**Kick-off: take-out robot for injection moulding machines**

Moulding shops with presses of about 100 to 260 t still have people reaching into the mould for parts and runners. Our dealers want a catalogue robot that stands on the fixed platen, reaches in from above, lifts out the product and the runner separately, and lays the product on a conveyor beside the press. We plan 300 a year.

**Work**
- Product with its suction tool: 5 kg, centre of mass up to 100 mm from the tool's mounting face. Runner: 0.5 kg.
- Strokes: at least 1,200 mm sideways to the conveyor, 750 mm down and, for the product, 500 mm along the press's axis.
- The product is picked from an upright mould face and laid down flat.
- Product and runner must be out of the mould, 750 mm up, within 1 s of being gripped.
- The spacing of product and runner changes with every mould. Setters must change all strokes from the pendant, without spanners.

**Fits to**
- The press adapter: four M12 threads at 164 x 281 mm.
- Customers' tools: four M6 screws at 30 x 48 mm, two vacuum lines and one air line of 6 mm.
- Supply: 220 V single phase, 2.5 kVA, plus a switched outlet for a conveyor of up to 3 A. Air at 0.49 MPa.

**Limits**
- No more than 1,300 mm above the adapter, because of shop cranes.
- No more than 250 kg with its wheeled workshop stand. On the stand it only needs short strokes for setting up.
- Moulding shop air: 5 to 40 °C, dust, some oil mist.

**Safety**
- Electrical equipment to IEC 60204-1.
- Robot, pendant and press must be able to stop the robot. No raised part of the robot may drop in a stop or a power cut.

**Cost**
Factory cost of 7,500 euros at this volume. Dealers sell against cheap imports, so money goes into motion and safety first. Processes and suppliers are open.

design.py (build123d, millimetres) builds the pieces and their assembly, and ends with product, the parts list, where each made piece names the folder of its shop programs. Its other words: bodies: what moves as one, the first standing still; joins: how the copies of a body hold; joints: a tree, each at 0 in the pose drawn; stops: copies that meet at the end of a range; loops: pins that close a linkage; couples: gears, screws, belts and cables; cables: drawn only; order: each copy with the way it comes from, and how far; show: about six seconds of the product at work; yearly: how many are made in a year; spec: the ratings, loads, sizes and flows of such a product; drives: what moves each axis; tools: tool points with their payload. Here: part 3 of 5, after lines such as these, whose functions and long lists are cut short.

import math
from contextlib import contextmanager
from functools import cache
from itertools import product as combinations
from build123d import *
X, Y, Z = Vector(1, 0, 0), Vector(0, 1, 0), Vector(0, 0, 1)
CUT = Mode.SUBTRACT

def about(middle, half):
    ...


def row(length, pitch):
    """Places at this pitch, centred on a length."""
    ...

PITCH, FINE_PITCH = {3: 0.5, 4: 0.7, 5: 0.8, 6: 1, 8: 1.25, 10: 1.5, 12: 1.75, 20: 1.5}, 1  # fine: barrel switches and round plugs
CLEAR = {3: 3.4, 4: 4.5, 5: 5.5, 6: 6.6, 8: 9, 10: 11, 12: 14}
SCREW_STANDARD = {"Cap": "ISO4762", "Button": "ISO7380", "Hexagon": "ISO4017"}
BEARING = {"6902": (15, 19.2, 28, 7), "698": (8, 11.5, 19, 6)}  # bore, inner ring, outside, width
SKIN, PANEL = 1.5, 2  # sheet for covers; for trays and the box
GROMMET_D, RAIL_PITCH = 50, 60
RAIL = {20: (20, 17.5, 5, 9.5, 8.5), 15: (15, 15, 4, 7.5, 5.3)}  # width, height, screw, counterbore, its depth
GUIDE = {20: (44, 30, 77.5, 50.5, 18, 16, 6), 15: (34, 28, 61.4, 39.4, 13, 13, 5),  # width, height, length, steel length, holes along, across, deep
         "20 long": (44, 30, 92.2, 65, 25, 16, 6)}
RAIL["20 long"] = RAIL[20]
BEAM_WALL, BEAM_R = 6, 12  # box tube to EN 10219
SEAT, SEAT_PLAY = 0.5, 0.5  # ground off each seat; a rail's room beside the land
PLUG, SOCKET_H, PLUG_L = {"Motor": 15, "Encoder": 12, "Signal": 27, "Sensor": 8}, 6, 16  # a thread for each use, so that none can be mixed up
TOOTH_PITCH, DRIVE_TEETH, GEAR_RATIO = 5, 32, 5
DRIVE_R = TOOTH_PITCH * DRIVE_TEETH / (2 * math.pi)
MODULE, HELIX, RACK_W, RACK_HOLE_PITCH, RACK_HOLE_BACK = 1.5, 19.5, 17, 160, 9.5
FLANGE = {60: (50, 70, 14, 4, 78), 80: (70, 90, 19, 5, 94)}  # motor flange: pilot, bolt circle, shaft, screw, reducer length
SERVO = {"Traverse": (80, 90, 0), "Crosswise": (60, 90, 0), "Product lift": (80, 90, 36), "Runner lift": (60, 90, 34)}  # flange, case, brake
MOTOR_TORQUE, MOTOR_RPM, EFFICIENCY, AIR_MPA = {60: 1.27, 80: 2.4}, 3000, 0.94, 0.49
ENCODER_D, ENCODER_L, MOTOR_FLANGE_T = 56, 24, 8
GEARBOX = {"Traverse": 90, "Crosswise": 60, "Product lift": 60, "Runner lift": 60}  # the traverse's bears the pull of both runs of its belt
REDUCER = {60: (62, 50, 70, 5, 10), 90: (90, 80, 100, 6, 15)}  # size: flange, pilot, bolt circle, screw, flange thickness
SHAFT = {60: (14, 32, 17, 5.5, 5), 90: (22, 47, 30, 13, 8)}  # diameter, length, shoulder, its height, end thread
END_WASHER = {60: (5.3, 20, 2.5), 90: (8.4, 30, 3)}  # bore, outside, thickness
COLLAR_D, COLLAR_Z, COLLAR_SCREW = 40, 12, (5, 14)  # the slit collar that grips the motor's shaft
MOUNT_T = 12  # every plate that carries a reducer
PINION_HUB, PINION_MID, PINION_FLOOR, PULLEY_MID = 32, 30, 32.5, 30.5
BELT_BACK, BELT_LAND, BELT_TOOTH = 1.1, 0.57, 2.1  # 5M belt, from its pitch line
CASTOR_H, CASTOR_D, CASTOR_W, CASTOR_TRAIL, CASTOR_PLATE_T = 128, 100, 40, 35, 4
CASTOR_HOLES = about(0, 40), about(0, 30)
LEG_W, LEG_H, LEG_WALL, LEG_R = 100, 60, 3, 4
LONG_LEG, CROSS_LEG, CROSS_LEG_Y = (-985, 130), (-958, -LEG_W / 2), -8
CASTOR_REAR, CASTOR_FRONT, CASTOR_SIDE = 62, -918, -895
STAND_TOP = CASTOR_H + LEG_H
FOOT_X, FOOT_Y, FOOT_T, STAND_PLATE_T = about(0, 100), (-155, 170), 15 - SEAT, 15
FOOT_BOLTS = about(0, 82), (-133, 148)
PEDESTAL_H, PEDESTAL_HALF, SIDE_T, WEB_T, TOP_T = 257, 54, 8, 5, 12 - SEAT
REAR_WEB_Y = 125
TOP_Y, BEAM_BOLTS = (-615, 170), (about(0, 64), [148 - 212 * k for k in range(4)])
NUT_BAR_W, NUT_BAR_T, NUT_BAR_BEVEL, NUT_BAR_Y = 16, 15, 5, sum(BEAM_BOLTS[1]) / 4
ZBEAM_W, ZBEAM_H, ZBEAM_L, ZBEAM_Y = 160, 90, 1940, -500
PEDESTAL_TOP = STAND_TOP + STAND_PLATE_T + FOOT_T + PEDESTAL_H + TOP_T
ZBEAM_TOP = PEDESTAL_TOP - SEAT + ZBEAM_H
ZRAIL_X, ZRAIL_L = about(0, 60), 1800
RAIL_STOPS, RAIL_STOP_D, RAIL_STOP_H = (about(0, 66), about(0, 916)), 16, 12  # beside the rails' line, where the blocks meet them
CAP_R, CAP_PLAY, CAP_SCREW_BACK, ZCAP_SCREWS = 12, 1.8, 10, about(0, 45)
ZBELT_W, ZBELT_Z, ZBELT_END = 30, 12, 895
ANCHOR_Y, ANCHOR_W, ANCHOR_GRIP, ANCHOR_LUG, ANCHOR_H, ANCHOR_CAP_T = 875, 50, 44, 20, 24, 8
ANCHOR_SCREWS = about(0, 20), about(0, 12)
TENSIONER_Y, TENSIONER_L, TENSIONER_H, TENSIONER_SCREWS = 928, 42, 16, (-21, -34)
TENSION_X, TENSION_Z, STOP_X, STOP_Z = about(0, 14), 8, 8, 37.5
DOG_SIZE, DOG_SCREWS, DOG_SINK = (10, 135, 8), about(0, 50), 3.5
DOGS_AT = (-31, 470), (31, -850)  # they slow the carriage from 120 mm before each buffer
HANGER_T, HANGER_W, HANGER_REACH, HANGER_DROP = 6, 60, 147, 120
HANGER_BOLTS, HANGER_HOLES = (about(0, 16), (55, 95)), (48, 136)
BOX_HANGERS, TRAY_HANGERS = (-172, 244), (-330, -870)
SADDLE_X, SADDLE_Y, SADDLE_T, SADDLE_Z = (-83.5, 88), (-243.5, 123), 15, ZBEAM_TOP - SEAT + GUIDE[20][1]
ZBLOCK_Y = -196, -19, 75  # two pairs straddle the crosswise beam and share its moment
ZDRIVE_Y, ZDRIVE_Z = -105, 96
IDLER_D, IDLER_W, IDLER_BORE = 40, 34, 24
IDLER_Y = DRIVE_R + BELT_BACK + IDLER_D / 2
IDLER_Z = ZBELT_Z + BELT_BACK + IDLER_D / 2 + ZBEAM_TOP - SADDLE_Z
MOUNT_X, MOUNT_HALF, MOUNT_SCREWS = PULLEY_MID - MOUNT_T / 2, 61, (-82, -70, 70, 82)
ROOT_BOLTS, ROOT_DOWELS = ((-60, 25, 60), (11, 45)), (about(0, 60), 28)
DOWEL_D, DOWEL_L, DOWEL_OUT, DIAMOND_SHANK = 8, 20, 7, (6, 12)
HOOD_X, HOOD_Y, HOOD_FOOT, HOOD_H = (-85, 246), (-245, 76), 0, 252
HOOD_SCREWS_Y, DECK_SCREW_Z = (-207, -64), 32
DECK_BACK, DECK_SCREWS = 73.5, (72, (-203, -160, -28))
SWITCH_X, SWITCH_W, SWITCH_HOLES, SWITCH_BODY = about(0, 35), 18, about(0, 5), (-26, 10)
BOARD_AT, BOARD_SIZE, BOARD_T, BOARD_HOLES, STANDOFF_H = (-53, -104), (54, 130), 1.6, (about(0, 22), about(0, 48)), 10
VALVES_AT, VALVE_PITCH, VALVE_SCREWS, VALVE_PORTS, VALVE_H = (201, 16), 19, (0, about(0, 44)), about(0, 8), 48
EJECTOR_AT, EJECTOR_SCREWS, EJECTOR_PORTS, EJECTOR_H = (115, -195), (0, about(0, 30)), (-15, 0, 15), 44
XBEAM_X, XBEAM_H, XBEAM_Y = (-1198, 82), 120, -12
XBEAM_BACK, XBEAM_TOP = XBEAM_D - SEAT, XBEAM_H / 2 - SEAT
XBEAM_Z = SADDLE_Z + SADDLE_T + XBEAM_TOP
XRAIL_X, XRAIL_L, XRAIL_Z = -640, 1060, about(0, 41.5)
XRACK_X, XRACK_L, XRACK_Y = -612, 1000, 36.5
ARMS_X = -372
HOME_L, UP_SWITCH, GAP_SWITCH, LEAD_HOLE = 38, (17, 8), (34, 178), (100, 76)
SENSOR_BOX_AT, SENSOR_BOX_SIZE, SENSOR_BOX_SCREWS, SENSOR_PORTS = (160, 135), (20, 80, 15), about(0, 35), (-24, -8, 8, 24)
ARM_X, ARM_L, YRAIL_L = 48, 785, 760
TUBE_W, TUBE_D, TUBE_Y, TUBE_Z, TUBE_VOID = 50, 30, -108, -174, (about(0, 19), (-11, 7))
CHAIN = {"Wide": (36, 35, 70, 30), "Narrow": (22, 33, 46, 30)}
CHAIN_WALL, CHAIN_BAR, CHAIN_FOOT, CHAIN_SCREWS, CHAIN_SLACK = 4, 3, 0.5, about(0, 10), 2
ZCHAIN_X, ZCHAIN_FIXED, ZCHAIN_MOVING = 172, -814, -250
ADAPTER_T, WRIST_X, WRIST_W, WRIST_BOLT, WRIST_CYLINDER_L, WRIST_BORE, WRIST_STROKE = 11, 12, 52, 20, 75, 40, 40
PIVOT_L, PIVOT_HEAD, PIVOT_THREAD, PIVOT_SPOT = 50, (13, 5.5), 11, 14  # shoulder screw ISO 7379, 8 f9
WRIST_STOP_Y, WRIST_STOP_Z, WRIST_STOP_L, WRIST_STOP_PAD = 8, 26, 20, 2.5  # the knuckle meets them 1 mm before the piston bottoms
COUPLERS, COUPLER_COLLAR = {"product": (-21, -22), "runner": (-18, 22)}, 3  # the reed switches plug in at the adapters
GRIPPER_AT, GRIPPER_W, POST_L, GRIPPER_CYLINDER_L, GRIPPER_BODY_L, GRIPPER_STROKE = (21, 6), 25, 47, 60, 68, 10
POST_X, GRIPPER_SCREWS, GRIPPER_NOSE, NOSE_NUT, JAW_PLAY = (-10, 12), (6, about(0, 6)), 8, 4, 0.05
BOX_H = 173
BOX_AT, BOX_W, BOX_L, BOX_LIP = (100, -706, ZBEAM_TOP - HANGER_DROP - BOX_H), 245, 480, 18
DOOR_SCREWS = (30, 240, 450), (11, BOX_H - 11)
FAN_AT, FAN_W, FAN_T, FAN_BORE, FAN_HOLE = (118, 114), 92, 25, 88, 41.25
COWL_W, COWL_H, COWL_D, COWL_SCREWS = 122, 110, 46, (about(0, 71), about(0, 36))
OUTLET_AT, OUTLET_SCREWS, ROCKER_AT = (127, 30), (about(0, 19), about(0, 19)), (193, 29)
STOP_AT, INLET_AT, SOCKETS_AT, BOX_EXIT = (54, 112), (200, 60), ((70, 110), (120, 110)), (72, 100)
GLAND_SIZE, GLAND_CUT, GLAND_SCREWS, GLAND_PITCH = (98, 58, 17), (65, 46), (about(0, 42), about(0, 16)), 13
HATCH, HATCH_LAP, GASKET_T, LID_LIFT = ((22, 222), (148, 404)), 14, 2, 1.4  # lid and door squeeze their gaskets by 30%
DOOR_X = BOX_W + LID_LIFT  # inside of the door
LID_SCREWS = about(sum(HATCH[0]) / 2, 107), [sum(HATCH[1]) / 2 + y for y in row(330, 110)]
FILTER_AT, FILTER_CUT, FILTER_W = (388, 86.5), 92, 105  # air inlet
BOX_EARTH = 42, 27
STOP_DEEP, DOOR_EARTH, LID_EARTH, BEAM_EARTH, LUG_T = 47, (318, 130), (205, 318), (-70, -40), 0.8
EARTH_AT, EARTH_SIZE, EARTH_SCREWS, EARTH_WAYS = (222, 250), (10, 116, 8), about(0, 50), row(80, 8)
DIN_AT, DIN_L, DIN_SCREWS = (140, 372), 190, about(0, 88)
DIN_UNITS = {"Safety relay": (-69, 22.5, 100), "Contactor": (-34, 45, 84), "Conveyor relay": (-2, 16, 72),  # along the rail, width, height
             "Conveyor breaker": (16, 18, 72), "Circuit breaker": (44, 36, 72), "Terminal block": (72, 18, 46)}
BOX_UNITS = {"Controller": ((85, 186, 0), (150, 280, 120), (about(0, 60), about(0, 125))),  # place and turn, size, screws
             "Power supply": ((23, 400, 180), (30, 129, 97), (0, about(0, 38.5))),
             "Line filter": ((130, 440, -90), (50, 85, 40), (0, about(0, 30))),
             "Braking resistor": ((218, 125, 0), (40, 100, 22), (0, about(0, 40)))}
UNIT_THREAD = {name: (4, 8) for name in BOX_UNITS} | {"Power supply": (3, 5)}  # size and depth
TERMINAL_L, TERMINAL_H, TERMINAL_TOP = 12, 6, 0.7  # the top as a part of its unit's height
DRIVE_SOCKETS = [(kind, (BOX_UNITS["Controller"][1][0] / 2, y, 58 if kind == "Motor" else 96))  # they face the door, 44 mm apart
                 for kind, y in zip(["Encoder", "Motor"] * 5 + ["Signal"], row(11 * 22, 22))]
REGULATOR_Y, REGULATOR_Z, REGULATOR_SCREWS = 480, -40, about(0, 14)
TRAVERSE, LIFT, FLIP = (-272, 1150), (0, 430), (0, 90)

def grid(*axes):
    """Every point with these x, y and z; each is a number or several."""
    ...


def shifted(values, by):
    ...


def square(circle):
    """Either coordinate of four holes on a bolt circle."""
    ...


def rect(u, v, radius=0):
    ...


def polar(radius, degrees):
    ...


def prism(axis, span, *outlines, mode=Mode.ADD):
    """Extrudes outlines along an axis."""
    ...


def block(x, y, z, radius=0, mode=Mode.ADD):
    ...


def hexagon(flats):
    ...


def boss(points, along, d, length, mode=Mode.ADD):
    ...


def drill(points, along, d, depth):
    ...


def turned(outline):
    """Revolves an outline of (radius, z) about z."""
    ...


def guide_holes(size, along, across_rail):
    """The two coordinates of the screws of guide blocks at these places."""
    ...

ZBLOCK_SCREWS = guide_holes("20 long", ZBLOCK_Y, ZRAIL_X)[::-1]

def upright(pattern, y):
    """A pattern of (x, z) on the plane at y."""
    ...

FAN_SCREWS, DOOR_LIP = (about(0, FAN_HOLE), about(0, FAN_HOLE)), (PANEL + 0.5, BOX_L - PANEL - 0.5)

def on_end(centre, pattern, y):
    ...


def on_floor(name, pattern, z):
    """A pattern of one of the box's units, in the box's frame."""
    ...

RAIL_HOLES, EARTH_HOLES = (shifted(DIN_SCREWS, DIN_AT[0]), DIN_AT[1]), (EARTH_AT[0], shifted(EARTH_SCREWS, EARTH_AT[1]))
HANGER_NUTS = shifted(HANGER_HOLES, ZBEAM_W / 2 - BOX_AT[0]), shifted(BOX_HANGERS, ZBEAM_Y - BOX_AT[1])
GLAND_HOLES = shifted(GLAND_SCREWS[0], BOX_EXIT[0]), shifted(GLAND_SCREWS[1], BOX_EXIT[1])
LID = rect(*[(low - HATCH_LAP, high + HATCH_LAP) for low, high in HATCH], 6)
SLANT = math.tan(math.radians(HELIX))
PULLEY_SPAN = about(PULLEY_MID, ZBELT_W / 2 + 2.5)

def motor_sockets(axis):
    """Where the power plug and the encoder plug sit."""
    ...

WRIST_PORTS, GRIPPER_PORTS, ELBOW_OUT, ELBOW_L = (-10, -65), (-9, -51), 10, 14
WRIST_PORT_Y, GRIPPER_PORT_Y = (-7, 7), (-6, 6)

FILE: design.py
# ======== Bought: electrics

def make_box_unit(name):
    """A case with a step for its terminals and cooling grooves, screwed from below."""
    _, (wide, long, high), screws = BOX_UNITS[name]
    with BuildPart() as unit:
        block(about(0, wide / 2), about(0, long / 2), (0, high), 2)
        block(about(0, wide), (long / 2 - TERMINAL_L, long), (high * TERMINAL_TOP - TERMINAL_H, high), mode=CUT)
        prism("y", about(0, long), *[rect(about(x, 2), (high * 0.8, high)) for x in row(wide - 10, 10)], mode=CUT)
        drill(grid(*screws, 0), Z, *UNIT_THREAD[name])
        if name == "Controller":
            for kind, at in DRIVE_SOCKETS:
                boss(at, X, PLUG[kind], SOCKET_H)
    return unit.part


def make_terminals(name):
    """A unit's insulating strip of screw terminals."""
    wide, long, high = BOX_UNITS[name][1]
    with BuildPart() as terminals:
        block(about(0, wide / 2 - 1), (long / 2 - TERMINAL_L, long / 2 - 1), (high * TERMINAL_TOP - TERMINAL_H, high * TERMINAL_TOP))
        drill(grid(row(wide - 10, 6), long / 2 - 1, high * TERMINAL_TOP - TERMINAL_H / 2), -Y, 3.5, 2)
    return terminals.part


def make_din_rail():
    half = [(13.5, 0), (13.5, 6.5), (17.5, 6.5), (17.5, 7.5), (12.5, 7.5), (12.5, 1)]  # EN 60715, 35 x 7.5
    with BuildPart() as rail:
        prism("y", about(0, DIN_L / 2), half + [(-u, v) for u, v in half[::-1]])
        drill(grid(0, DIN_SCREWS, 0), Z, CLEAR[4], 1)
    return rail.part


def make_din_unit(name):
    _, wide, high = DIN_UNITS[name]
    with BuildPart() as unit:
        block(about(0, 38), about(0, wide / 2), (4, high - 18))
        block(about(0, 22), about(0, wide / 2), (4, high))
        block(about(0, 17.5), about(0, wide), (6.5, 7.5), mode=CUT)
        block(about(0, 16), about(0, wide), (0, 7.5), mode=CUT)
    return unit.part


def make_fan_frame():
    half = about(0, FAN_W / 2)
    with BuildPart() as frame:
        block(half, half, (0, 4), 5)
        boss((0, 0, 0), Z, FAN_W - 1, FAN_T)
        drill((0, 0, 0), Z, FAN_BORE, FAN_T)
        prism("z", (0, 3), rect(about(0, 45), about(0, 2)), rect(about(0, 2), about(0, 45)))
        boss((0, 0, 0), Z, 36, 3)
        boss((0, 0, 0), Z, 8, 18)
        drill(grid(*FAN_SCREWS, 0), Z, CLEAR[4], 4)
    return frame.part


def make_fan_rotor():
    with BuildPart() as rotor:
        boss((0, 0, 3.2), Z, 36, 20)
        with Locations((0, 0, 13.5)), PolarLocations(27, 7):
            Box(28, 22, 1.2, rotation=(40, 0, 0))
        drill((0, 0, 0), Z, 8.1, 18.2)
    return rotor.part


def make_fan_filter():
    """A thin base under the fan's screws, and a round louvred cover with the mat behind it."""
    half = about(0, FAN_W / 2)
    with BuildPart() as vent:
        block(half, half, (0, SKIN), 4)
        boss((0, 0, 0), Z, FAN_W - 2, 12)
        prism("z", (4, 12), *[rect(about(0, math.sqrt(42 ** 2 - (abs(y) + 3) ** 2)), about(y, 3)) for y in row(84, 10.5)], mode=CUT)
        drill(grid(*FAN_SCREWS, 0), Z, CLEAR[4], SKIN)
    return vent.part


def make_outlet():
    with BuildPart() as outlet:
        block(about(0, 25), about(0, 25), (0, 5), 4)
        prism("z", (5, 15), [(*polar(24, 22.5 + 45 * k), 4) for k in range(8)])
        boss((0, 0, 15), Z, 30, 3)
        boss((-12, 22, 9), X, 7, 24)
        boss((0, 0, 0), -Z, 37, 28)
        drill(grid(*OUTLET_SCREWS, 0), Z, CLEAR[3], 5)
    return outlet.part


def make_rocker_switch():
    with BuildPart() as switch:
        block(about(0, 12.5), about(0, 16), (0, 2), 1)
        prism("x", about(0, 9.5), [(-13, 2), (13, 2), (13, 8), (0, 4), (-13, 3)])
        block(about(0, 11), about(0, 15), (-24, 0))
        prism("x", about(0, 4), [(-15.6, -PANEL), (15.6, -PANEL), (14.5, -10), (-14.5, -10)])
    return switch.part


def make_emergency_stop():
    with BuildPart() as button:
        turned([(0, -STOP_DEEP), (10, -STOP_DEEP), (10, -12), (11, -12), (11, 0), (14.75, 0), (14.75, 11), (9, 11), (9, 20), (20, 20), (20, 39, 8), (0, 39)])
    return button.part


def make_panel_socket():
    with BuildPart() as fitting:
        prism("z", (0, 4), hexagon(24))
        boss((0, 0, -10), Z, 20, 10)
        boss((0, 0, 0), Z, 22, 10)
        drill((0, 0, 10), -Z, 17, 12)
    return fitting.part


# Column, layer and diameter of each cable that leaves the box
GLAND_WAYS = [(column, layer, d) for layer in (0, 1) for column, d in zip(row(4, 1), (7, 5, 7, 5))] + [(-1.2, -1, 3), (-1.8, -1, 3), (-0.5, -1, 7), (0.5, -1, 7), (1.5, -1, 5)]


def make_cable_gland():
    wide, long, high = GLAND_SIZE
    with BuildPart() as gland:
        block(about(0, wide / 2), about(0, long / 2), (0, high), 5)
        drill(grid(*GLAND_SCREWS, 0), Z, CLEAR[4], high)
        for column, layer, d in GLAND_WAYS:
            drill((column * GLAND_PITCH, layer * GLAND_PITCH, 0), Z, d, high)
    return gland.part


def make_lid_gasket():
    with BuildPart() as gasket:
        prism("z", (0, GASKET_T), LID)
        prism("z", (0, GASKET_T), rect(*HATCH, 6), mode=CUT)
        drill(grid(*LID_SCREWS, 0), Z, CLEAR[4], GASKET_T)
    return gasket.part


def make_door_gasket():
    """Glued inside the door; it lies on the flat of the box's lips, and the edges of the box's ends press into it."""
    edge = BOX_LIP - HATCH_LAP
    with BuildPart() as gasket:
        prism("x", (-GASKET_T, 0), rect((0, BOX_L), (edge, BOX_H - edge)))
        prism("x", (-GASKET_T, 0), rect((HATCH_LAP, BOX_L - HATCH_LAP), (BOX_LIP, BOX_H - BOX_LIP)), mode=CUT)
        drill(grid(-GASKET_T, *DOOR_SCREWS), X, CLEAR[4], GASKET_T)
    return gasket.part


def make_air_filter():
    face, body = about(0, FILTER_W / 2), about(0, FILTER_CUT / 2 - 0.2)
    with BuildPart() as vent:
        block(face, face, (0, 5), 4)
        block(body, body, (-12, 0), 2)
        prism("x", about(0, 8), [(body[0] - 0.7, -SKIN), (body[1] + 0.7, -SKIN), (body[1] - 0.5, -10), (body[0] + 0.5, -10)])
        prism("z", (1, 5), *[rect(about(0, 42), about(y, 3)) for y in row(84, 10.5)], mode=CUT)  # louvres, with the mat behind them
    return vent.part


def make_earth_bar():
    wide, long, high = EARTH_SIZE
    with BuildPart() as bar:
        block(about(0, wide / 2), about(0, long / 2), (0, high))
        drill(grid(0, EARTH_SCREWS, 0), Z, 5, high)
        drill(grid(0, EARTH_WAYS, high), -Z, 3, 2)
    return bar.part


def make_grommet(wall):
    r = GROMMET_D / 2
    with BuildPart() as grommet:
        turned([(r - 3, 2), (r + 3, 2), (r + 3, 0), (r, 0), (r, -wall), (r + 2, -wall), (r + 2, -wall - 2), (r - 3, -wall - 2)])
    return grommet.part


# ======== Bought: castors; from the top of the plate, trailing toward +x

CASTOR_AXLE = CASTOR_D / 2 - CASTOR_H


def castor_plate():
    block(about(0, 50), about(0, 42.5), (-CASTOR_PLATE_T, 0), 6)
    drill(grid(*CASTOR_HOLES, 0), -Z, CLEAR[8], CASTOR_PLATE_T)


def castor_fork(trail, top):
    half = CASTOR_W / 2 + 2.2
    prism("y", about(0, half + 3), [(-28, top), (28, top), (trail + 20, CASTOR_AXLE + 8, 20), (trail + 14, CASTOR_AXLE - 14, 10),
                                    (trail - 14, CASTOR_AXLE - 14, 10), (trail - 26, CASTOR_AXLE + 10, 20)])
    block(about(0, 90), about(0, half), (-CASTOR_H, top - 3), mode=CUT)
    boss((trail, -half, CASTOR_AXLE), Y, 10, 2 * half)
    for s in (1, -1):
        prism("y", (s * half, s * (half + 9)), [(trail + u, CASTOR_AXLE + v) for u, v in hexagon(16)])


def make_castor_plate():
    with BuildPart() as plate:
        castor_plate()
        boss((0, 0, 0), -Z, 62, 13)
    return plate.part


def make_castor_fork():
    with BuildPart() as fork:
        castor_fork(CASTOR_TRAIL, -13.05)
    return fork.part


def make_castor_pedal():
    with BuildPart() as pedal:
        prism("y", about(0, 16), [(20, -16.05), (75, -16.05), (112, -34), (112, -44), (74, -20), (20, -20)])
    return pedal.part


def make_fixed_castor_fork():
    with BuildPart() as fork:
        castor_plate()
        castor_fork(0, -CASTOR_PLATE_T)
    return fork.part


def make_castor_hub():
    half = [(5.05, CASTOR_W / 2 + 2), (13, CASTOR_W / 2 + 2), (15, 9), (34, 9), (36, CASTOR_W / 2), (39, CASTOR_W / 2)]
    with BuildPart() as hub:
        turned(half + [(u, -v) for u, v in half[::-1]])
    return hub.part


def make_castor_tyre():
    with BuildPart() as tyre:
        turned([(39, -CASTOR_W / 2), (CASTOR_D / 2, -CASTOR_W / 2, 7), (CASTOR_D / 2, CASTOR_W / 2, 7), (39, CASTOR_W / 2)])
    return tyre.part


# ======== The list of pieces

WHITE, RUST, ANODISED, BLACK = "#dde3ea paint", "#4d302d paint", "anodised aluminium", "black plastic"
MADE = [
    ("mild steel S235", RUST, "Stand long leg, Stand cross leg, Stand plate"),
    ("mild steel S235", WHITE, "Pedestal foot, Pedestal side, Pedestal front web, Pedestal rear web, Pedestal flange, Traverse beam, Crosswise beam, Hanger"),
    ("steel DC01", WHITE, "Traverse cap skin, Traverse cap cheek, Crosswise cap skin, Crosswise cap cheek, Traverse chain tray, Crosswise chain tray, "
                          "Carriage deck, Hood shell, Hood left side, Hood right side, Product guard, Runner guard, Product duct, Runner duct, "
                          "Product arm cover, Runner arm cover, Product chain head, Runner chain head, Control box tub, Control box roof, "
                          "Control box door, Control box lid, Fan cowl"),
    ("steel DC01", "zinc steel", "Coupling bracket, Gap flag, Tube flag"),
    ("mild steel S235", "zinc steel", "Switch dog, Belt anchor cap, Nut bar"),
    ("steel C45", "blackened steel", "Idler axle, Idler roller, Crosswise stop, Wrist clevis, Gripper clevis"),
    ("stainless steel 420", "stainless steel", "Gripper jaw"),
    ("phosphor bronze", "bronze", "Wrist link"),
    ("aluminium 6063-T6", ANODISED, "Product middle stage, Runner middle stage, Inner tube"),
    ("aluminium 6061-T6", ANODISED, "Belt anchor, Tensioner block, Traverse saddle, Traverse motor mount, Arm plate, Motor shelf, Product striker, "
                                    "Runner striker, Belt post, Stage end plate, Pulley yoke, Belt angle, Wrist adapter, Wrist fork, Wrist knuckle, "
                                    "Tube catch, Tool plate, Gripper adapter, Gripper post, Gripper body"),
    ("acetal (POM)", BLACK, "Chain spacer"),
    ("FR4", "green", "Junction board"),
]
PIECES = {name: {"folder": name.lower().replace(" ", "_"), "material": material, "finish": finish} for material, finish, names in MADE for name in names.split(", ")}


def threads(points, along, d, depth, male=False, pitch=None):
    return [{"male": male, "d": d, "pitch": pitch or PITCH[d], "from": list(p), "to": list(Vector(p) + along * depth)} for p in points]


def sockets(kind, points, along):
    return threads(points, along, PLUG[kind], SOCKET_H, True, FINE_PITCH)


def buy(name, sold_as, material, finish, grams, tapped=()):
    PIECES[name] = {"bought": sold_as, "material": material, "finish": finish, "grams": grams, **({"threads": tapped} if tapped else {})}


O = [(0, 0, 0)]
PIECES["Gripper body"]["threads"] = threads(O, -Z, 20, GRIPPER_NOSE + 3)
for name, standard in {"Striker bolt, thread lock": "ISO4017 M8x16",
                       "Nut M4": "ISO4032 M4", "Nut M5": "ISO4032 M5", "Nut M6": "ISO4032 M6",
                       "Nut M8": "ISO4032 M8", "Switch lock nut": "ISO4035 M8x1", "Clinch nut M3": "CLINCH M3", "Clinch nut M4": "CLINCH M4",
                       "Washer M8": "ISO7089 M8", "Beam dowel": "ISO2338 8x20", "Pulley pin": "ISO2338 8x35", "Washer M6": "ISO7089 M6", "Clinch nut M5": "CLINCH M5",
                       "Crank pin": "ISO2338 6x24", "Clevis pin": "ISO2338 6x16", "Gripper pivot pin": "ISO2338 5x24",
                       "Idler bearing inner": "BEARING 6902", "Idler bearing outer": "BEARING 6902",
                       "Pulley bearing inner": "BEARING 698", "Pulley bearing outer": "BEARING 698"}.items():
    PIECES[name] = {"bought": standard}
for size, kind, grams, per_mm, rail, length in (("20 long", "20, long, 21.2", 390, 2.21, "Traverse rail", ZRAIL_L),
                                                (20, "20, standard, 17.8", 300, 2.21, "Crosswise rail", XRAIL_L),
                                                (15, "15, standard, 11.4", 180, 1.45, "Arm rail", YRAIL_L)):
    sold_as = f"profile rail and carriage {kind} kN, rail cut to length"
    buy(rail, sold_as, "bearing steel", "ground steel", round(per_mm * length))
    buy(f"Guide block {size}", sold_as, "bearing steel", "ground steel", grams,
        threads(grid(*guide_holes(size, [0], [0]), GUIDE[size][1]), -Z, RAIL[size][2], GUIDE[size][6]))
for size, flange, rating, grams in ((60, 60, "40 N m", (750, 210)), (60, 80, "40 N m", (950, 210)), (90, 80, "160 N m, 3250 N radial", (3080, 420))):
    (_, _, front_circle, bolt, thick), (_, circle, _, screw, length), (_, tip, _, _, end) = REDUCER[size], FLANGE[flange], SHAFT[size]
    name, sold_as = f"Reducer {max(size, flange)}", f"planetary gearbox size {size}, ratio 5:1, {rating}, for a {flange} mm motor flange"
    buy(f"{name} housing", sold_as, "steel", "#77787c paint", grams[0],
        threads(grid(square(front_circle), square(front_circle), 0), -Z, bolt, thick) + threads(grid(square(circle), square(circle), -length), Z, screw, 11))
    buy(f"{name} output", sold_as, "steel", "ground steel", grams[1], threads([(0, 0, tip)], -Z, end, 2.5 * end))
    buy(f"{name} input", sold_as, "steel", "ground steel", 200, threads([(-0.75, COLLAR_SCREW[1], COLLAR_Z - length)], -X, 4, 10))
for axis, (flange, _, brake) in SERVO.items():
    (watts, grams), torque = {60: (400, 700), 80: (750, 1500)}[flange], MOTOR_TORQUE[flange]
    sold_as = f"AC servo motor {watts} W 220 V, {torque} N m, 3000 rpm, 17-bit absolute encoder" + (f", brake 24 V {torque} N m" if brake else "")
    power, signal = motor_sockets(axis)
    buy(f"{axis} motor stator", sold_as, "aluminium", "#4b4a50 paint", grams, sockets("Motor", [power], X))
    buy(f"{axis} motor rotor", sold_as, "steel", "ground steel", grams // 2)
    buy(f"{axis} motor encoder", sold_as, "PBT", BLACK, 90, sockets("Encoder", [signal], X))
    if brake:
        buy(f"{axis} motor brake", sold_as, "steel", "#4b4a50 paint", {60: 450, 80: 700}[flange])

RACK_SET, TRAVERSE_BELT = "helical rack and pinion set, module 1.5, 32 teeth, hardened", "timing belt 5M, 30 wide, open, polyurethane with high-flex steel cords"
buy("Crosswise rack", RACK_SET, "steel", "blackened steel", 2000)
buy("Lift rack", RACK_SET, "steel", "blackened steel", 1000)
buy("Pinion", RACK_SET, "steel", "blackened steel", 320)
buy("Shaft key", "parallel key DIN 6885 A 5 x 5 x 22", "steel", "steel", 4)
buy("Pulley key", "parallel key DIN 6885 A 6 x 6 x 32", "steel", "steel", 9)
buy("Pinion washer", "shaft end washer 5.3 x 20 x 2.5", "steel", "blackened steel", 6)
buy("Pulley washer", "shaft end washer 8.4 x 30 x 3", "steel", "blackened steel", 15)
for kind, grams in (("Motor", 12), ("Encoder", 9), ("Signal", 38), ("Sensor", 4)):
    buy(f"{kind} plug", f"keyed circular plug M{PLUG[kind]}, moulded on its {kind.lower()} cable", "PA6", BLACK, grams, threads(O, Z, PLUG[kind], SOCKET_H, pitch=FINE_PITCH))
buy("Traverse pulley", "timing pulley 5M, 32 teeth, 30 mm belt, steel, bore 22, keyway", "steel", "blackened steel", 390)
buy("Traverse belt", TRAVERSE_BELT, "polyurethane rubber", "#3a3a40 rubber", 240)
buy("Traverse belt loop", TRAVERSE_BELT, "polyurethane rubber", "#3a3a40 rubber", 35)
buy("Doubling pulley", "toothed idler pulley 5M, 24 teeth, 20 mm belt, bored for two 698", "aluminium", "aluminium", 50)
buy("Doubling belt", "timing belt 5M, 20 wide, open, 1500 long, polyurethane with steel cords", "polyurethane rubber", "black rubber", 145)
buy("Belt clamp plate", "toothed clamp plate 5M, 20 mm", "aluminium", "aluminium", 18)
buy("Belt splice plate", "toothed clamp plate 5M, 20 mm, for two belt ends", "aluminium", "aluminium", 38)
for kind, (pitch, high, wide, _) in CHAIN.items():
    sold_as, face = f"energy chain {high} x {wide} outside, pitch {pitch}", high / 2 + CHAIN_FOOT
    for link in ("inner", "outer"):
        buy(f"{kind} chain {link} link", sold_as, "PA6-GF30", "#26262f plastic", {"Wide": 26, "Narrow": 11}[kind])
    buy(f"{kind} chain end", "end bracket with brass inserts and a comb for cable ties, for " + sold_as, "PA6-GF30", "#26262f plastic", {"Wide": 58, "Narrow": 27}[kind],
        [t for s in (1, -1) for t in threads(grid(pitch, CHAIN_SCREWS, s * face), Z * -s, 4, CHAIN_BAR + CHAIN_FOOT)])
buy("Traverse buffer", "polyurethane buffer 18 x 25, stud M6", "polyurethane rubber", "grey rubber", 14, threads(O, -Z, 6, 10, True))
buy("Buffer", "rubber buffer 15 x 15, stud M4", "rubber", "black rubber", 6, threads(O, -Z, 4, 6, True))
buy("Stop sleeve", "spacer sleeve 6.4 x 16 x 12", "steel", "zinc steel", 16)
buy("Lift buffer", "polyurethane buffer 20 x 20, stud M6", "polyurethane rubber", "black rubber", 14, threads(O, -Z, 6, 10, True))
buy("Diamond pin", "shouldered diamond locating pin, head 8 x 7, shank 6 m6 x 12, hardened and ground", "steel", "ground steel", 4.5)
buy("Cam pin", "hardened dowel pin 4 m6 x 16, steel, ISO 8734", "hardened steel, 60 HRC", "ground steel", 1.6)
buy("Dog sleeve", "spacer sleeve 5.3 x 15 x 3", "steel", "zinc steel", 4)
buy("Idler shim", "shim ring DIN 988 15 x 19 x 1.5", "steel", "steel", 1)
buy("Idler sleeve", "spacer sleeve 15 x 19 x 20", "steel", "steel", 16)
buy("Axle washer", "large washer ISO 7093 M8", "steel", "zinc steel", 6)
buy("Pulley sleeve", "spacer sleeve 8 x 11 x 12", "steel", "steel", 4)
buy("Pulley shim", "shim ring DIN 988 8 x 11 x 1", "steel", "steel", 0.3)
buy("Pivot bush", "flanged composite bush 8 x 10 x 9.5, flange 15", "steel", "tin", 2.8)
buy("Wrist pivot pin", "shoulder screw 8 x 50, M6, ISO 7379, 12.9", "steel", "ground steel", 27, threads([(0, 0, -PIVOT_L)], -Z, 6, PIVOT_THREAD, True))
for name, end in (("Upright stop", "head"), ("Flip stop", "tip")):
    buy(name, f"stop bolt M6 x 20 with a damping pad on its {end}", "steel", "blackened steel", 7, threads(O, -Z, 6, WRIST_STOP_L, True))
buy("Standoff", "hexagon standoff M3 x 10, male and female", "brass", "brass", 2, threads(O, -Z, 3, 6, True) + threads([(0, 0, STANDOFF_H)], -Z, 3, 7))
WRIST_AIR, GRIPPER_AIR = "compact air cylinder 40 x 40, 52 square, rod stud M8, magnetic piston", "square air cylinder 20 x 10, nose M20 x 1.5, magnetic piston"
buy("Wrist cylinder", WRIST_AIR, "aluminium", "#77787c paint", 340, threads([(WRIST_W / 2, y, z) for y, z in zip(WRIST_PORT_Y, WRIST_PORTS)], -X, 5, 5))
buy("Wrist piston", WRIST_AIR, "stainless steel", "stainless steel", 105, threads(O, -Z, 8, 12, True))
buy("Gripper cylinder", GRIPPER_AIR, "aluminium", "#8794a3 paint", 85,
    threads([(-GRIPPER_W / 2, y, z) for y, z in zip(GRIPPER_PORT_Y, GRIPPER_PORTS)], X, 5, 5) + threads(grid(*GRIPPER_SCREWS, 0), -Z, 5, 11)
    + threads([(0, 0, -GRIPPER_CYLINDER_L)], -Z, 20, GRIPPER_NOSE, True))
buy("Gripper piston", GRIPPER_AIR, "stainless steel", "stainless steel", 28, threads(O, -Z, 5, 10, True))
buy("Flow control", "one-way flow control elbow M5, push-in", "brass", BLACK, 9, threads(O, -Z, 5, 4, True))
buy("Tool coupling", "bulkhead quick coupling M10 x 1, 6 mm tube", "brass", "nickel", 22, threads(O, -Z, 10, 12, True, 1))
buy("Coupling nut", "panel nut M10 x 1", "brass", "nickel", 2, threads(O, Z, 10, 3, pitch=1))
buy("Reed switch", "magnetic cylinder switch 24 V, with groove clamp", "PA6", BLACK, 4)
for name, face in (("Proximity switch", "end"), ("Arm-up switch", "front"), ("Gap switch", "front")):
    buy(name, f"inductive proximity switch 18 x 18, 24 V, range 5 mm from its {face}", "PBT", "#e8873a plastic", 25)
buy("Home switch", "inductive proximity switch M8 x 1, 24 V, flush, range 2 mm", "brass", "nickel", 12, threads(O, -Z, 8, HOME_L, True, FINE_PITCH))
buy("Sensor box", "passive distributor 24 V, four M8 sensor sockets, moulded trunk cable", "PBT", BLACK, 40, sockets("Sensor", grid(0, SENSOR_PORTS, SENSOR_BOX_SIZE[2]), Z))
buy("Socket cap", "screw cap for a free M8 sensor socket", "PA6", BLACK, 0.5, threads(O, Z, PLUG["Sensor"], SOCKET_H, pitch=FINE_PITCH))
buy("Cable tie", "cable tie 3.6 x 150", "PA6", BLACK, 0.6)
buy("Tie mount", "cable tie mount with two screw holes", "PA6", "white plastic", 1.2)
buy("Lead clip", "nylon P-clip 3 mm, 10 wide, M4, black", "PA6", BLACK, 0.5)
buy("Lead coupler", "bulkhead coupler M8 x 1, four poles", "brass", "nickel", 8,
    sockets("Sensor", [(0, 0, COUPLER_COLLAR)], Z) + threads(O, -Z, 8, ADAPTER_T + SOCKET_H, True, FINE_PITCH))
buy("Valve island", "manifold with four double-solenoid 5/2 valves 24 V 2.5 W, push-in ports, two plugs and silencers", "aluminium", "aluminium", 760)
buy("Vacuum ejector", "vacuum ejector with two outlets, check valve, silencer and vacuum switch 24 V", "PBT", "dark grey plastic", 70)
buy("Filter regulator", "filter regulator 1 MPa with gauge, pressure switch and bracket, 8 mm tube", "aluminium", "dark grey paint", 280)
for name, sold_as, grams in (("Controller", "five-axis drive and robot controller 220 V, 1000 W an axis, with brake relays, dynamic braking and two-channel stop input", 4200),
                             ("Power supply", "switch-mode supply 220 V to 24 V, 4.5 A, 108 W, in a metal case", 340),
                             ("Line filter", "mains filter 250 V 16 A, with insulated screw terminals", 260), ("Braking resistor", "braking resistor 40 ohm 100 W with thermal cut-out", 180)):
    buy(name, sold_as, "aluminium", "aluminium", grams, threads(grid(*BOX_UNITS[name][2], 0), Z, *UNIT_THREAD[name]))
    buy(f"{name} terminals", sold_as, "PA6-GF30 V0", "dark grey plastic", BOX_UNITS[name][1][0] // 8)
PIECES["Controller"]["threads"] += [thread for kind, at in DRIVE_SOCKETS for thread in sockets(kind, [at], X)]
buy("DIN rail", "top-hat rail EN 60715 35 x 7.5", "steel", "zinc steel", 65)
buy("Circuit breaker", "circuit breaker C16, 2-pole, 230 V, with rail clip", "PA6", "light grey plastic", 220)
buy("Contactor", "contactor 25 A, coil 24 V, with rail clip", "PA6", "dark grey plastic", 380)
buy("Safety relay", "two-channel safety relay 24 V, instant contacts and contacts delayed 0.5 s, with rail clip", "PA6", "yellow plastic", 200)
buy("Conveyor relay", "2-pole relay 250 V 8 A, coil 24 V, on a socket with rail clip", "PA6", "grey plastic", 60)
buy("Conveyor breaker", "residual-current circuit breaker C3, 30 mA, 230 V, with rail clip", "PA6", "light grey plastic", 120)
buy("Earth bar", "earth bar with ten screw terminals, 6 mm2", "brass", "brass", 75, threads(grid(0, EARTH_SCREWS, 0), Z, 5, EARTH_SIZE[2]))
buy("Terminal block", "terminal blocks L, N and earth, 4 mm2, with rail clip", "PA6", "grey plastic", 45)
FAN = "axial fan 92 x 92 x 25, 24 V 3 W, 87 m3/h"
buy("Fan frame", FAN, "PBT", BLACK, 55)
buy("Fan rotor", FAN, "PBT", BLACK, 40)
buy("Fan filter", "fan filter guard 92 mm, with mat and clip-on louvred cover", "ABS", BLACK, 30)
buy("Outlet", "panel socket with lid 250 V 16 A, 50 x 50, for a conveyor of up to 3 A", "PA6", "#1546c8 plastic", 45)
buy("Rocker switch", "mains switch with rocker, 250 V 16 A, 2-pole, snap-in", "PA6", BLACK, 14)
buy("Emergency stop", "mushroom button for emergency stop, 24 V, two breaking contacts", "PA6", "red plastic", 60, threads(O, -Z, 22, 12, True, 1.5))
buy("Button nut", "fixing ring M22 x 1.5", "PA6", BLACK, 2, threads(O, Z, 22, 6, pitch=1.5))
buy("Mains inlet", "keyed round mains inlet M20, 250 V 16 A, live, neutral and earth", "PA6", BLACK, 9, threads(O, -Z, 20, 10, True))
buy("Signal socket", "keyed circular panel socket M20, 19 pins", "brass", "nickel", 35, threads(O, -Z, 20, 10, True))
buy("Panel nut", "panel nut M20 x 1.5", "brass", "nickel", 6, threads(O, Z, 20, 4))
buy("Cable gland", "split cable entry frame IP54, with sealing inserts that grip 13 cables", "PA6-GF30", BLACK, 85)
buy("Lid gasket", "self-adhesive nitrile foam strip 14 x 2, cut to length", "foam", "black rubber", 5)
buy("Door gasket", "self-adhesive nitrile foam strip 14 x 2, cut to length", "foam", "black rubber", 6)
buy("Air filter", "louvred inlet filter with mat, IP54, snap-in for a 92 mm cut-out", "ABS", "light grey plastic", 70)
buy("Beam grommet", "open grommet for a 50 mm hole, 6 mm wall", "rubber", "black rubber", 7)
buy("Earth lug", "earth eye M4, crimped", "copper", "tin", 0.35)
CASTOR = "castor set 100 x 40 polyurethane, 250 kg each: swivel, swivel with brake, fixed"
for name, material, finish, grams in (("Castor plate", "steel", "zinc steel", 300), ("Castor fork", "steel", "zinc steel", 320), ("Castor pedal", "steel", "zinc steel", 70),
                                      ("Fixed castor fork", "steel", "zinc steel", 560), ("Castor hub", "PA6", BLACK, 140), ("Castor tyre", "polyurethane", "#a83a55 plastic", 140)):
    buy(name, CASTOR, material, finish, grams)


# ======== Where each copy goes, in the order of assembly

PLACES, BODIES, ORDER = {}, {"frame": []}, []
JOINS, JOINTS, STOPS, COUPLES, LOOPS, DRIVES, CABLES = [], [], [], [], [], [], []
benches = [ORDER]


class Frame:
    """The datum of a unit; hand -1 mirrors x, and turn swings it about z."""

    def __init__(self, origin, hand=1, turn=0):
        self.origin, self.hand, self.turn = Vector(origin), hand, turn

    def way(self, v):
        x, y, z = v
        return Vector(self.hand * x, y, z).rotate(Axis.Z, self.turn)

    def point(self, p):
        return self.origin + self.way(p)

    def at(self, p=(0, 0, 0), z=Z, x=None, even="x"):
        """A copy's place. In a mirrored frame, even names the axis along which the piece is alike both ways."""
        own = Plane(p, x_dir=x or (Y if abs(z.X) > 0.9 else X), z_dir=z)
        sign = lambda axis: self.hand if even == axis else 1
        return Plane(self.point(p), x_dir=self.way(own.x_dir) * sign("x"), z_dir=self.way(z) * sign("z")).location


def put(name, places, body, way=Z, travel=60, **words):
    """One step of the assembly; gives the names of its copies."""
    known, names = PLACES.setdefault(name, []), []
    for place in places if isinstance(places, list) else [places]:
        known.append(place)
        names.append(f"{name}-{len(known)}")
    BODIES.setdefault(body, []).extend(names)
    if way is None:  # with the step before
        benches[-1][-1]["put"] += names
    else:
        benches[-1].append({"put": list(names), **(words or {"from": list(way), "travel": travel})})
    return names


@contextmanager
def group(name, way=Z, travel=100, **words):
    benches.append([])
    yield
    steps = benches.pop()
    benches[-1] += [{"group": name, "steps": steps}, {"put": ["@" + name], **(words or {"from": list(way), "travel": travel})}]


def screws(kind, d, length, frame, points, out, body, travel=0, **words):
    name = f"{kind} screw M{d}x{length}" + ", thread lock" * (kind != "Hexagon")  # the hexagon bolts set the belts, and have lock nuts
    PIECES[name] = {"bought": f"{SCREW_STANDARD[kind]} M{d}x{length}", "finish": "blackened steel" if kind == "Cap" else "zinc steel"}
    return put(name, [frame.at(p, out) for p in points], body, frame.way(out), travel or length + 2, **words)


def join(these, other, how):
    JOINS.extend([copy, other[0], how] for copy in these)


def clinch(d, frame, points, out, body, sheet):
    join(put(f"Clinch nut M{d}", [frame.at(p, out) for p in points], body, out, 5), sheet, "press")


def joint(name, kind, on, moves, at, axis, **words):
    JOINTS.append({"name": name, "type": kind, "on": on, "moves": moves, "at": list(at), "axis": list(axis), **words})


def turning(body, on, place):
    joint(body, "hinge", on, body, place.position, Plane(place).z_dir)


FLOOR, STAND = Frame((0, 0, 0)), Frame((0, 0, STAND_TOP))
ZBEAM, SADDLE = Frame((0, ZBEAM_Y, ZBEAM_TOP)), Frame((0, 0, SADDLE_Z))
XBEAM, BOX = Frame((0, XBEAM_Y, XBEAM_Z)), Frame(BOX_AT)
ARMS = {arm: Frame((ARMS_X, XBEAM_Y - GUIDE[20][1], XBEAM_Z), hand) for arm, hand in (("runner", 1), ("product", -1))}
WRIST, GRIPPER = (Frame(ARMS[arm].point((ARM_X, TUBE_Y, TUBE_Z))) for arm in ("product", "runner"))


def build_stand():
    leg = put("Stand long leg", STAND.at(), "frame")
    join(put("Stand cross leg", STAND.at((0, CROSS_LEG_Y, 0)), "frame", -X) + put("Stand plate", STAND.at(), "frame"), leg, "weld")
    join(["Stand plate-1"], ["Stand cross leg-1"], "weld")
    for name, x, y, turn, trail in (("side", CASTOR_SIDE, CROSS_LEG_Y, 10, CASTOR_TRAIL), ("rear", 0, CASTOR_REAR, -90, CASTOR_TRAIL), ("front", 0, CASTOR_FRONT, 90, 0)):
        plate, fork = (Frame((x, y, CASTOR_H), turn=angle) for angle in (round(turn / 90) * 90, turn))
        swivel, wheel, axle = f"{name} castor swivel" if trail else "frame", f"{name} castor wheel", fork.at((trail, 0, CASTOR_AXLE), Y)
        put("Castor plate" if trail else "Fixed castor fork", plate.at(), "frame", -Z)
        if trail:
            put("Castor fork", fork.at(), swivel, None)
            turning(swivel, "frame", fork.at())
        if name == "rear":
            put("Castor pedal", fork.at(), swivel, None)
        put("Castor hub", axle, wheel, None)
        put("Castor tyre", axle, wheel, None)
        turning(wheel, swivel, axle)
        put("Nut M8", [plate.at(p) for p in grid(*CASTOR_HOLES, LEG_WALL)], "frame", plate.way(-X), 130)
        for side in CASTOR_HOLES[1]:
            screws("Cap", 8, 16, plate, grid(CASTOR_HOLES[0], side, -CASTOR_PLATE_T), -Z, "frame", path=[[0, 0, -17], list(plate.way(Y * side * 3))])


def build_pedestal():
    foot = Frame(STAND.point((0, 0, STAND_PLATE_T + FOOT_T)))
    with group("pedestal"):  # MAG fillet welds, broken for 30 mm at each screw head under the flange; foot and flange are ground afterwards
        plate = put("Pedestal foot", foot.at((0, 0, -FOOT_T)), "frame")
        webs = put("Pedestal front web", foot.at(), "frame") + put("Pedestal rear web", foot.at((0, REAR_WEB_Y, 0)), "frame")
        sides = [put("Pedestal side", foot.at((s * (PEDESTAL_HALF - SIDE_T / 2), 0, 0)), "frame", X * s) for s in (1, -1)]
        flange = put("Pedestal flange", foot.at((0, 0, PEDESTAL_H)), "frame")
        for side in sides:
            join(plate + webs + flange, side, "weld")
        join(webs, plate, "weld")
    screws("Cap", 12, 30, foot, grid(*FOOT_BOLTS, 0), Z, "frame")


def fit_cap(kind, name, end, width, holes, body):
    with group(name, end.way(-Y)):  # TIG seams, ground flush
        skin = put(f"{kind} cap skin", end.at(), body)
        for s in (1, -1):
            join(put(f"{kind} cap cheek", end.at((s * (width + CAP_PLAY + SKIN) / 2, 0, 0)), body, end.way(X * s)), skin, "weld")
    screws("Button", 4, 8, end, grid(holes, CAP_SCREW_BACK, SKIN), Z, body)


def build_traverse_beam():
    put("Traverse beam", ZBEAM.at(), "frame")
    put("Nut bar", [FLOOR.at((x, NUT_BAR_Y, ZBEAM_TOP - ZBEAM_H + BEAM_WALL), Z, way) for x, way in zip(BEAM_BOLTS[0], (-X, X))], "frame", Y, 1000)
    screws("Cap", 10, 30, FLOOR, grid(*BEAM_BOLTS, PEDESTAL_TOP - TOP_T), -Z, "frame")
    put("Traverse rail", [ZBEAM.at((x, 0, -SEAT), Z, Y) for x in ZRAIL_X], "frame")
    screws("Cap", 5, 16, ZBEAM, grid(ZRAIL_X, row(ZRAIL_L, RAIL_PITCH), RAIL[20][1] - RAIL[20][4] - SEAT), Z, "frame")
    for y in ZBLOCK_Y:
        put("Guide block 20 long", [ZBEAM.at((x, y - ZBEAM_Y, -SEAT), Z, Y) for x in ZRAIL_X], "carriage", Y, 730)
    joint("traverse", "slide", "frame", "carriage", SADDLE.origin, -Y, range=TRAVERSE)
    put("Stop sleeve", [ZBEAM.at(p) for p in grid(*RAIL_STOPS, -SEAT)], "frame")
    screws("Cap", 6, 18, ZBEAM, grid(*RAIL_STOPS, RAIL_STOP_H - SEAT), Z, "frame")
    put("Switch dog", [ZBEAM.at((x, y, 0)) for x, y in DOGS_AT], "frame")
    screws("Cap", 3, 10, ZBEAM, [(x, y + s, DOG_SIZE[2] - DOG_SINK) for x, y in DOGS_AT for s in DOG_SCREWS], Z, "frame")
    ends = [Frame(ZBEAM.origin, turn=turn) for turn in (0, 180)]
    for end in ends:
        put("Tensioner block", end.at((0, -TENSIONER_Y, 0)), "frame")
        screws("Cap", 6, 25, end, grid(0, shifted(TENSIONER_SCREWS, -TENSIONER_Y), TENSIONER_H), Z, "frame")
        put("Belt anchor", end.at((0, -ANCHOR_Y, 0)), "frame")
        put("Nut M6", [end.at((x, -TENSIONER_Y, TENSION_Z), Y) for x in TENSION_X], "frame")
        screws("Hexagon", 6, 65, end, grid(TENSION_X, -TENSIONER_Y - TENSIONER_L, TENSION_Z), -Y, "frame")
    belt = put("Traverse belt", ZBEAM.at((0, 0, ZBELT_Z)), "frame")
    for end, name in zip(ends, ("far cap", "home cap")):
        join(put("Belt anchor cap", end.at((0, -ANCHOR_Y, ZBELT_Z + BELT_BACK)), "frame"), belt, "clamp")
        screws("Cap", 5, 20, end, grid(ANCHOR_SCREWS[0], shifted(ANCHOR_SCREWS[1], -ANCHOR_Y), ZBELT_Z + BELT_BACK + ANCHOR_CAP_T), Z, "frame")
        put("Traverse buffer", end.at((STOP_X, -TENSIONER_Y, STOP_Z), Y), "frame", end.way(Y), 15)
        fit_cap("Traverse", name, Frame(end.point((0, -ZBEAM_L / 2, 0)), turn=end.turn), ZBEAM_W, ZCAP_SCREWS, "frame")
    side, hangers = ZBEAM_W / 2, BOX_HANGERS + TRAY_HANGERS
    put("Hanger", [ZBEAM.at((side, y, -HANGER_DROP)) for y in hangers], "frame", X)
    screws("Cap", 6, 12, ZBEAM, grid(side + HANGER_T, [y + s for y in hangers for s in HANGER_BOLTS[0]], shifted(HANGER_BOLTS[1], -HANGER_DROP)), X, "frame")
    put("Traverse chain tray", ZBEAM.at((ZCHAIN_X, 0, HANGER_T - HANGER_DROP)), "frame")
    screws("Cap", 5, 16, ZBEAM, grid(shifted(HANGER_HOLES, side), TRAY_HANGERS, HANGER_T + PANEL - HANGER_DROP), Z, "frame")
    put("Nut M5", [ZBEAM.at(p, -Z) for p in grid(shifted(HANGER_HOLES, side), TRAY_HANGERS, -HANGER_DROP)], "frame", -Z, 12)
    put("Filter regulator", ZBEAM.at((side, REGULATOR_Y, REGULATOR_Z)), "frame", X)
    screws("Button", 5, 8, ZBEAM, grid(side + 3, shifted(REGULATOR_SCREWS, REGULATOR_Y), REGULATOR_Z), X, "frame")
    put("Earth lug", ZBEAM.at((side, *BEAM_EARTH), X), "frame", X, 10)
    screws("Button", 4, 6, ZBEAM, [(side + LUG_T, *BEAM_EARTH)], X, "frame")


UNITS = {name: Frame(BOX.point((x, y, PANEL)), turn=turn) for name, ((x, y, turn), _, _) in BOX_UNITS.items()}
DIN = Frame(BOX.point((*DIN_AT, PANEL)), turn=-90)
DRIVE_PLUGS = [UNITS["Controller"].at(at, X) for _, at in DRIVE_SOCKETS]


def fit_earth_stud(at, out, wall):
    """One wire's eye on the inside of a panel."""
    screws("Button", 4, 8, BOX, [Vector(at) + out * wall], out, "frame")
    put("Earth lug", BOX.at(at, -out), "frame", -out, 10)
    put("Nut M4", BOX.at(Vector(at) - out * LUG_T, -out), "frame", -out, 10)


def build_control_box():
    cowl = Frame(BOX.point((FAN_AT[0], 0, FAN_AT[1])))
    by_door = [[0, 0, BOX_LIP], [300, 0, 0]]
    with group("control box", X, 300):
        tub = put("Control box tub", BOX.at(), "frame")
        clinch(4, BOX, on_end(FAN_AT, COWL_SCREWS, PANEL), Y, "frame", tub)
        clinch(3, BOX, on_end(OUTLET_AT, OUTLET_SCREWS, PANEL), Y, "frame", tub)
        clinch(4, BOX, grid(BOX_W - PANEL, DOOR_SCREWS[0], DOOR_SCREWS[1][0]), -X, "frame", tub)
        with group("roof", Z, 200):
            roof = put("Control box roof", BOX.at(), "frame")
            clinch(4, BOX, grid(BOX_W - PANEL, DOOR_SCREWS[0], DOOR_SCREWS[1][1]), -X, "frame", roof)
            clinch(4, BOX, grid(*GLAND_HOLES, BOX_H - PANEL) + grid(*LID_SCREWS, BOX_H - PANEL), -Z, "frame", roof)
            clinch(5, BOX, grid(*HANGER_NUTS, BOX_H - PANEL), -Z, "frame", roof)
        join(roof, tub, "weld")  # TIG seams
        fit_earth_stud((0, *BOX_EARTH), -X, PANEL)
        for name, (_, _, pattern) in BOX_UNITS.items():
            put(name, UNITS[name].at(), "frame", path=by_door)
            put(f"{name} terminals", UNITS[name].at(), "frame", None)
            screw = ("Cap", 3, 6) if name == "Power supply" else ("Button", 4, 8)
            screws(*screw, BOX, on_floor(name, pattern, 0), -Z, "frame")
        put("Earth bar", BOX.at((*EARTH_AT, PANEL)), "frame", path=by_door)
        screws("Button", 5, 12, BOX, grid(*EARTH_HOLES, 0), -Z, "frame")
        for kind in ("Motor", "Encoder", "Signal"):
            put(f"{kind} plug", [plug for plug, (use, _) in zip(DRIVE_PLUGS, DRIVE_SOCKETS) if use == kind], "frame", X, 100)
        for name, (x, z) in zip(("Signal socket", "Signal socket", "Mains inlet"), (*SOCKETS_AT, INLET_AT)):
            put(name, BOX.at((x, BOX_L, z), Y), "frame", Y, 20)
            put("Panel nut", BOX.at((x, BOX_L - PANEL, z), -Y), "frame", -Y, 12)
        with group("switch rail", path=by_door):
            rail = put("DIN rail", DIN.at(), "frame")
            for name, (y, _, _) in DIN_UNITS.items():
                join(put(name, DIN.at((0, y, 0)), "frame", DIN.way(Y), DIN_L), rail, "clamp")
        screws("Button", 4, 8, BOX, grid(*RAIL_HOLES, 0), -Z, "frame")
        put("Nut M4", [BOX.at(p) for p in grid(*RAIL_HOLES, PANEL + 1)], "frame", Z, 110)
        put("Outlet", BOX.at(upright(OUTLET_AT, 0)[0], -Y), "frame", -Y)
        screws("Cap", 3, 10, BOX, on_end(OUTLET_AT, OUTLET_SCREWS, -5), -Y, "frame")
        join(put("Rocker switch", BOX.at(upright(ROCKER_AT, 0)[0], -Y), "frame", -Y), tub, "snap")
        put("Cable gland", BOX.at((*BOX_EXIT, BOX_H)), "frame", Z, 20)
        screws("Cap", 4, 22, BOX, grid(*GLAND_HOLES, BOX_H + GLAND_SIZE[2]), Z, "frame")
        join(put("Lid gasket", BOX.at((0, 0, BOX_H)), "frame"), roof, "glue")
        with group("lid"):
            put("Control box lid", BOX.at((0, 0, BOX_H + LID_LIFT)), "frame")
            fit_earth_stud((*LID_EARTH, BOX_H + LID_LIFT), Z, SKIN)
        screws("Button", 4, 8, BOX, grid(*LID_SCREWS, BOX_H + LID_LIFT + SKIN), Z, "frame")
        with group("fan", -Y):
            put("Fan cowl", cowl.at(), "frame")
            hub = cowl.at((0, SKIN - COWL_D, 0), Y)
            put("Fan frame", hub, "frame", Y)
            put("Fan rotor", hub, "fan", None)
            turning("fan", "frame", hub)
            put("Fan filter", cowl.at((0, -COWL_D, 0), -Y), "frame", -Y)
            screws("Button", 4, 12, cowl, upright(FAN_SCREWS, -COWL_D - SKIN), -Y, "frame")
            put("Nut M4", [cowl.at(p, Y) for p in upright(FAN_SCREWS, SKIN + 4 - COWL_D)], "frame", Y)
        screws("Button", 4, 6, cowl, upright(COWL_SCREWS, -SKIN), -Y, "frame")
    screws("Cap", 5, 12, BOX, grid(*HANGER_NUTS, BOX_H + HANGER_T), Z, "frame")
    with group("door", X):
        door = put("Control box door", BOX.at((DOOR_X, 0, 0)), "frame")
        join(put("Door gasket", BOX.at((DOOR_X, 0, 0)), "frame", -X), door, "glue")
        join(put("Air filter", BOX.at((DOOR_X + SKIN, *FILTER_AT), X), "frame", X), door, "snap")
        put("Emergency stop", BOX.at((DOOR_X + SKIN, *STOP_AT), X), "frame", X)
        put("Button nut", BOX.at((DOOR_X, *STOP_AT), -X), "frame", -X)
        fit_earth_stud((DOOR_X, *DOOR_EARTH), X, SKIN)
    screws("Button", 4, 8, BOX, grid(DOOR_X + SKIN, *DOOR_SCREWS), X, "frame")


PLUGS = {}


def fit_servo(axis, name, body, face, phase=0):
    """Reducer and motor of one axis, on a plate; face is the reducer's, with x toward the rack or the belt's crown."""
    (flange, _, brake), size, belted = SERVO[axis], GEARBOX[axis], axis == "Traverse"
    (_, circle, _, screw, length), (_, _, front_circle, bolt, thick) = FLANGE[flange], REDUCER[size]
    out, shaft, rotor, motor = Plane(face).z_dir, f"{name} shaft", f"{name} rotor", face * Pos(0, 0, -length)
    spots = lambda place, *axes: [(place * Pos(p)).position for p in grid(*axes)]
    reducer, keyed = f"Reducer {max(size, flange)}", face * Rot(0, 0, phase)
    case = face * Rot(0, 0, 0 if belted else 180)  # the key hole to the motor's clamp looks to the free side
    with group(f"{name} gearmotor", -out, 60):
        put(f"{reducer} housing", case, body)
        output = put(f"{reducer} output", keyed, shaft, None)
        hub = put(f"{reducer} input", case, rotor, None)
        put("Pulley key" if belted else "Shaft key", keyed, shaft, -Plane(keyed).x_dir, 10)
        parts = put(f"{axis} motor stator", motor, body, -out, 40) + put(f"{axis} motor rotor", motor, rotor, None)
        for part in ["brake"] * bool(brake) + ["encoder"]:
            put(f"{axis} motor {part}", motor, body, None)
        screws("Cap", 4, 14, FLOOR, spots(case, *COLLAR_SCREW, COLLAR_Z - length), Plane(case).x_dir, rotor, travel=flange)
        join(hub, parts[1:], "clamp")
        screws("Cap", screw, 16, FLOOR, spots(motor, square(circle), square(circle), -MOTOR_FLANGE_T), -out, body)
        PLUGS[name] = [motor * Pos(p) * Rot(0, 90, 0) for p in motor_sockets(axis)]
        for kind, plug in zip(("Motor", "Encoder"), PLUGS[name]):
            put(f"{kind} plug", plug, body, Plane(face).x_dir, 10)
    screws("Cap", bolt, thick + 10, FLOOR, spots(face, square(front_circle), square(front_circle), MOUNT_T), out, body)
    wheel = put("Traverse pulley" if belted else "Pinion", keyed, shaft, out, 40 if belted else 30)
    floor = PULLEY_SPAN[1] if belted else PINION_FLOOR  # the end screw draws the wheel against the shaft's shoulder
    put("Pulley washer" if belted else "Pinion washer", keyed * Pos(0, 0, floor), shaft, out, 10)
    screws("Button", SHAFT[size][4], 16 if belted else 12, FLOOR, spots(face, 0, 0, floor + END_WASHER[size][2]), out, shaft)
    turning(shaft, body, face)
    turning(rotor, body, motor)
    COUPLES.append({"follows": rotor, "drive": shaft, "ratio": GEAR_RATIO, "between": hub + output, "unit": True})
    thrust = round(MOTOR_TORQUE[flange] * GEAR_RATIO * EFFICIENCY * 1000 / DRIVE_R)
    DRIVES.append({"joint": name, "by": parts, "rated": thrust, "peak": 3 * thrust, "brake": bool(brake),
                   "speed": MOTOR_RPM / 60 / GEAR_RATIO * TOOTH_PITCH * DRIVE_TEETH})
    return wheel


def fit_rack_drive(axis, name, body, face, rack, rack_copy, rack_way):
    """A servo whose pinion stands in mesh with a rack that passes it along rack_way."""
    x, _, z = (rack.inverse() * face * Pos(DRIVE_R, 0, PINION_MID)).position
    off = (x - (z - RACK_W / 2) * SLANT + TOOTH_PITCH / 2) % TOOTH_PITCH - TOOTH_PITCH / 2
    tangent = Plane(face).y_dir
    pinion = fit_servo(axis, name, body, face, -math.degrees(off / DRIVE_R) * tangent.dot(Plane(rack).x_dir))
    COUPLES.insert(-1, {"follows": f"{name} shaft", "drive": name, "ratio": math.degrees(tangent.dot(rack_way) / DRIVE_R),
                        "between": pinion + [rack_copy], "unit": True})


def fit_bearings(kind, size, middle, width, fixed, wheel_body, wheel):
    """Two ball bearings, pressed into the ends of a wheel."""
    for s in (1, -1):
        place = middle * Pos(0, 0, s * (width - BEARING[size][3]) / 2 - BEARING[size][3] / 2)
        join(put(f"{kind} bearing outer", place, wheel_body, Plane(middle).z_dir * s, 15), wheel, "press")
        put(f"{kind} bearing inner", place, fixed, None)

def build_traverse_carriage():
    body, top = "carriage", SADDLE_T + PANEL
    with group("saddle"):
        put("Traverse saddle", SADDLE.at(), body)
        with group("traverse drive"):
            put("Traverse motor mount", SADDLE.at((MOUNT_X, ZDRIVE_Y, 0)), body)
            pulley = fit_servo("Traverse", "traverse", body, SADDLE.at((PULLEY_MID, ZDRIVE_Y, ZDRIVE_Z), -X, Z))
            COUPLES.insert(-1, {"follows": "traverse shaft", "drive": "traverse", "ratio": math.degrees(1 / DRIVE_R),
                                "between": pulley + ["Belt anchor-1"], "belt": "Traverse belt loop-1"})
            for idler, y in zip(("front idler", "rear idler"), about(ZDRIVE_Y, IDLER_Y)):
                along = lambda x: SADDLE.at((x, y, IDLER_Z), X)
                with group(idler, -X):
                    roller = put("Idler roller", along(0), idler)
                    put("Idler sleeve", along(BEARING["6902"][3] - IDLER_W / 2), body, X)
                    fit_bearings("Idler", "6902", along(0), IDLER_W, body, idler, roller)
                    put("Idler axle", along(-IDLER_W / 2), body, -X)
                    put("Idler shim", along(IDLER_W / 2), body, X)
                put("Axle washer", along(PULLEY_MID), body, X, 10)
                screws("Button", 8, 16, SADDLE, [(PULLEY_MID + 2, y, IDLER_Z)], X, body)
                turning(idler, body, along(0))
                COUPLES.append({"follows": idler, "drive": "traverse", "between": roller + ["Traverse belt-1"], "friction": True})
        screws("Cap", 6, 25, SADDLE, grid(MOUNT_X, shifted(MOUNT_SCREWS, ZDRIVE_Y), 0), -Z, body)
        for name, x, sunk in zip(("Beam dowel", "Diamond pin"), ROOT_DOWELS[0], (DOWEL_L - DOWEL_OUT, 0)):
            join(put(name, SADDLE.at((x, ROOT_DOWELS[1], SADDLE_T - sunk)), body), ["Traverse saddle-1"], "press")
    screws("Cap", 5, 12, SADDLE, grid(*ZBLOCK_SCREWS, SADDLE_T - 8), Z, body)
    put("Traverse belt loop", SADDLE.at((0, ZDRIVE_Y, ZDRIVE_Z)), body, in_place="threaded")
    units = ("Valve island", VALVES_AT, VALVE_SCREWS, 12, 16), ("Vacuum ejector", EJECTOR_AT, EJECTOR_SCREWS, 6, 10)
    with group("deck", X, 250):
        deck = put("Carriage deck", SADDLE.at((0, 0, SADDLE_T)), body)
        clinch(4, SADDLE, [(x + u, y + v, SADDLE_T) for _, (x, y), pattern, *_ in units for u, v in grid(*pattern)], -Z, body, deck)
        clinch(4, SADDLE, grid(HOOD_X[1] - SKIN - PANEL, HOOD_SCREWS_Y, DECK_SCREW_Z), -X, body, deck)
    screws("Button", 5, 12, SADDLE, grid(*DECK_SCREWS, top), Z, body)
    for name, (x, y), pattern, foot, length in units:
        put(name, SADDLE.at((x, y, top)), body)
        screws("Cap", 4, length, SADDLE, [(x + u, y + v, top + foot) for u, v in grid(*pattern)], Z, body)
    posts = shifted(BOARD_HOLES[0], BOARD_AT[0]), shifted(BOARD_HOLES[1], BOARD_AT[1])
    put("Standoff", [SADDLE.at(p) for p in grid(*posts, SADDLE_T)], body)
    put("Junction board", SADDLE.at((*BOARD_AT, SADDLE_T + STANDOFF_H)), body)
    screws("Cap", 3, 8, SADDLE, grid(*posts, SADDLE_T + STANDOFF_H + BOARD_T), Z, body)
    put("Proximity switch", [SADDLE.at((x, SADDLE_Y[0], SADDLE_T / 2), -Y) for x in SWITCH_X], body, -Y)
    screws("Cap", 3, 20, SADDLE, grid([x + s for x in SWITCH_X for s in SWITCH_HOLES], SADDLE_Y[0] - SWITCH_W + 4, SADDLE_T / 2), -Y, body)


CROSSWISE_RACK = XBEAM.at((XRACK_X, XRACK_Y, XBEAM_TOP))
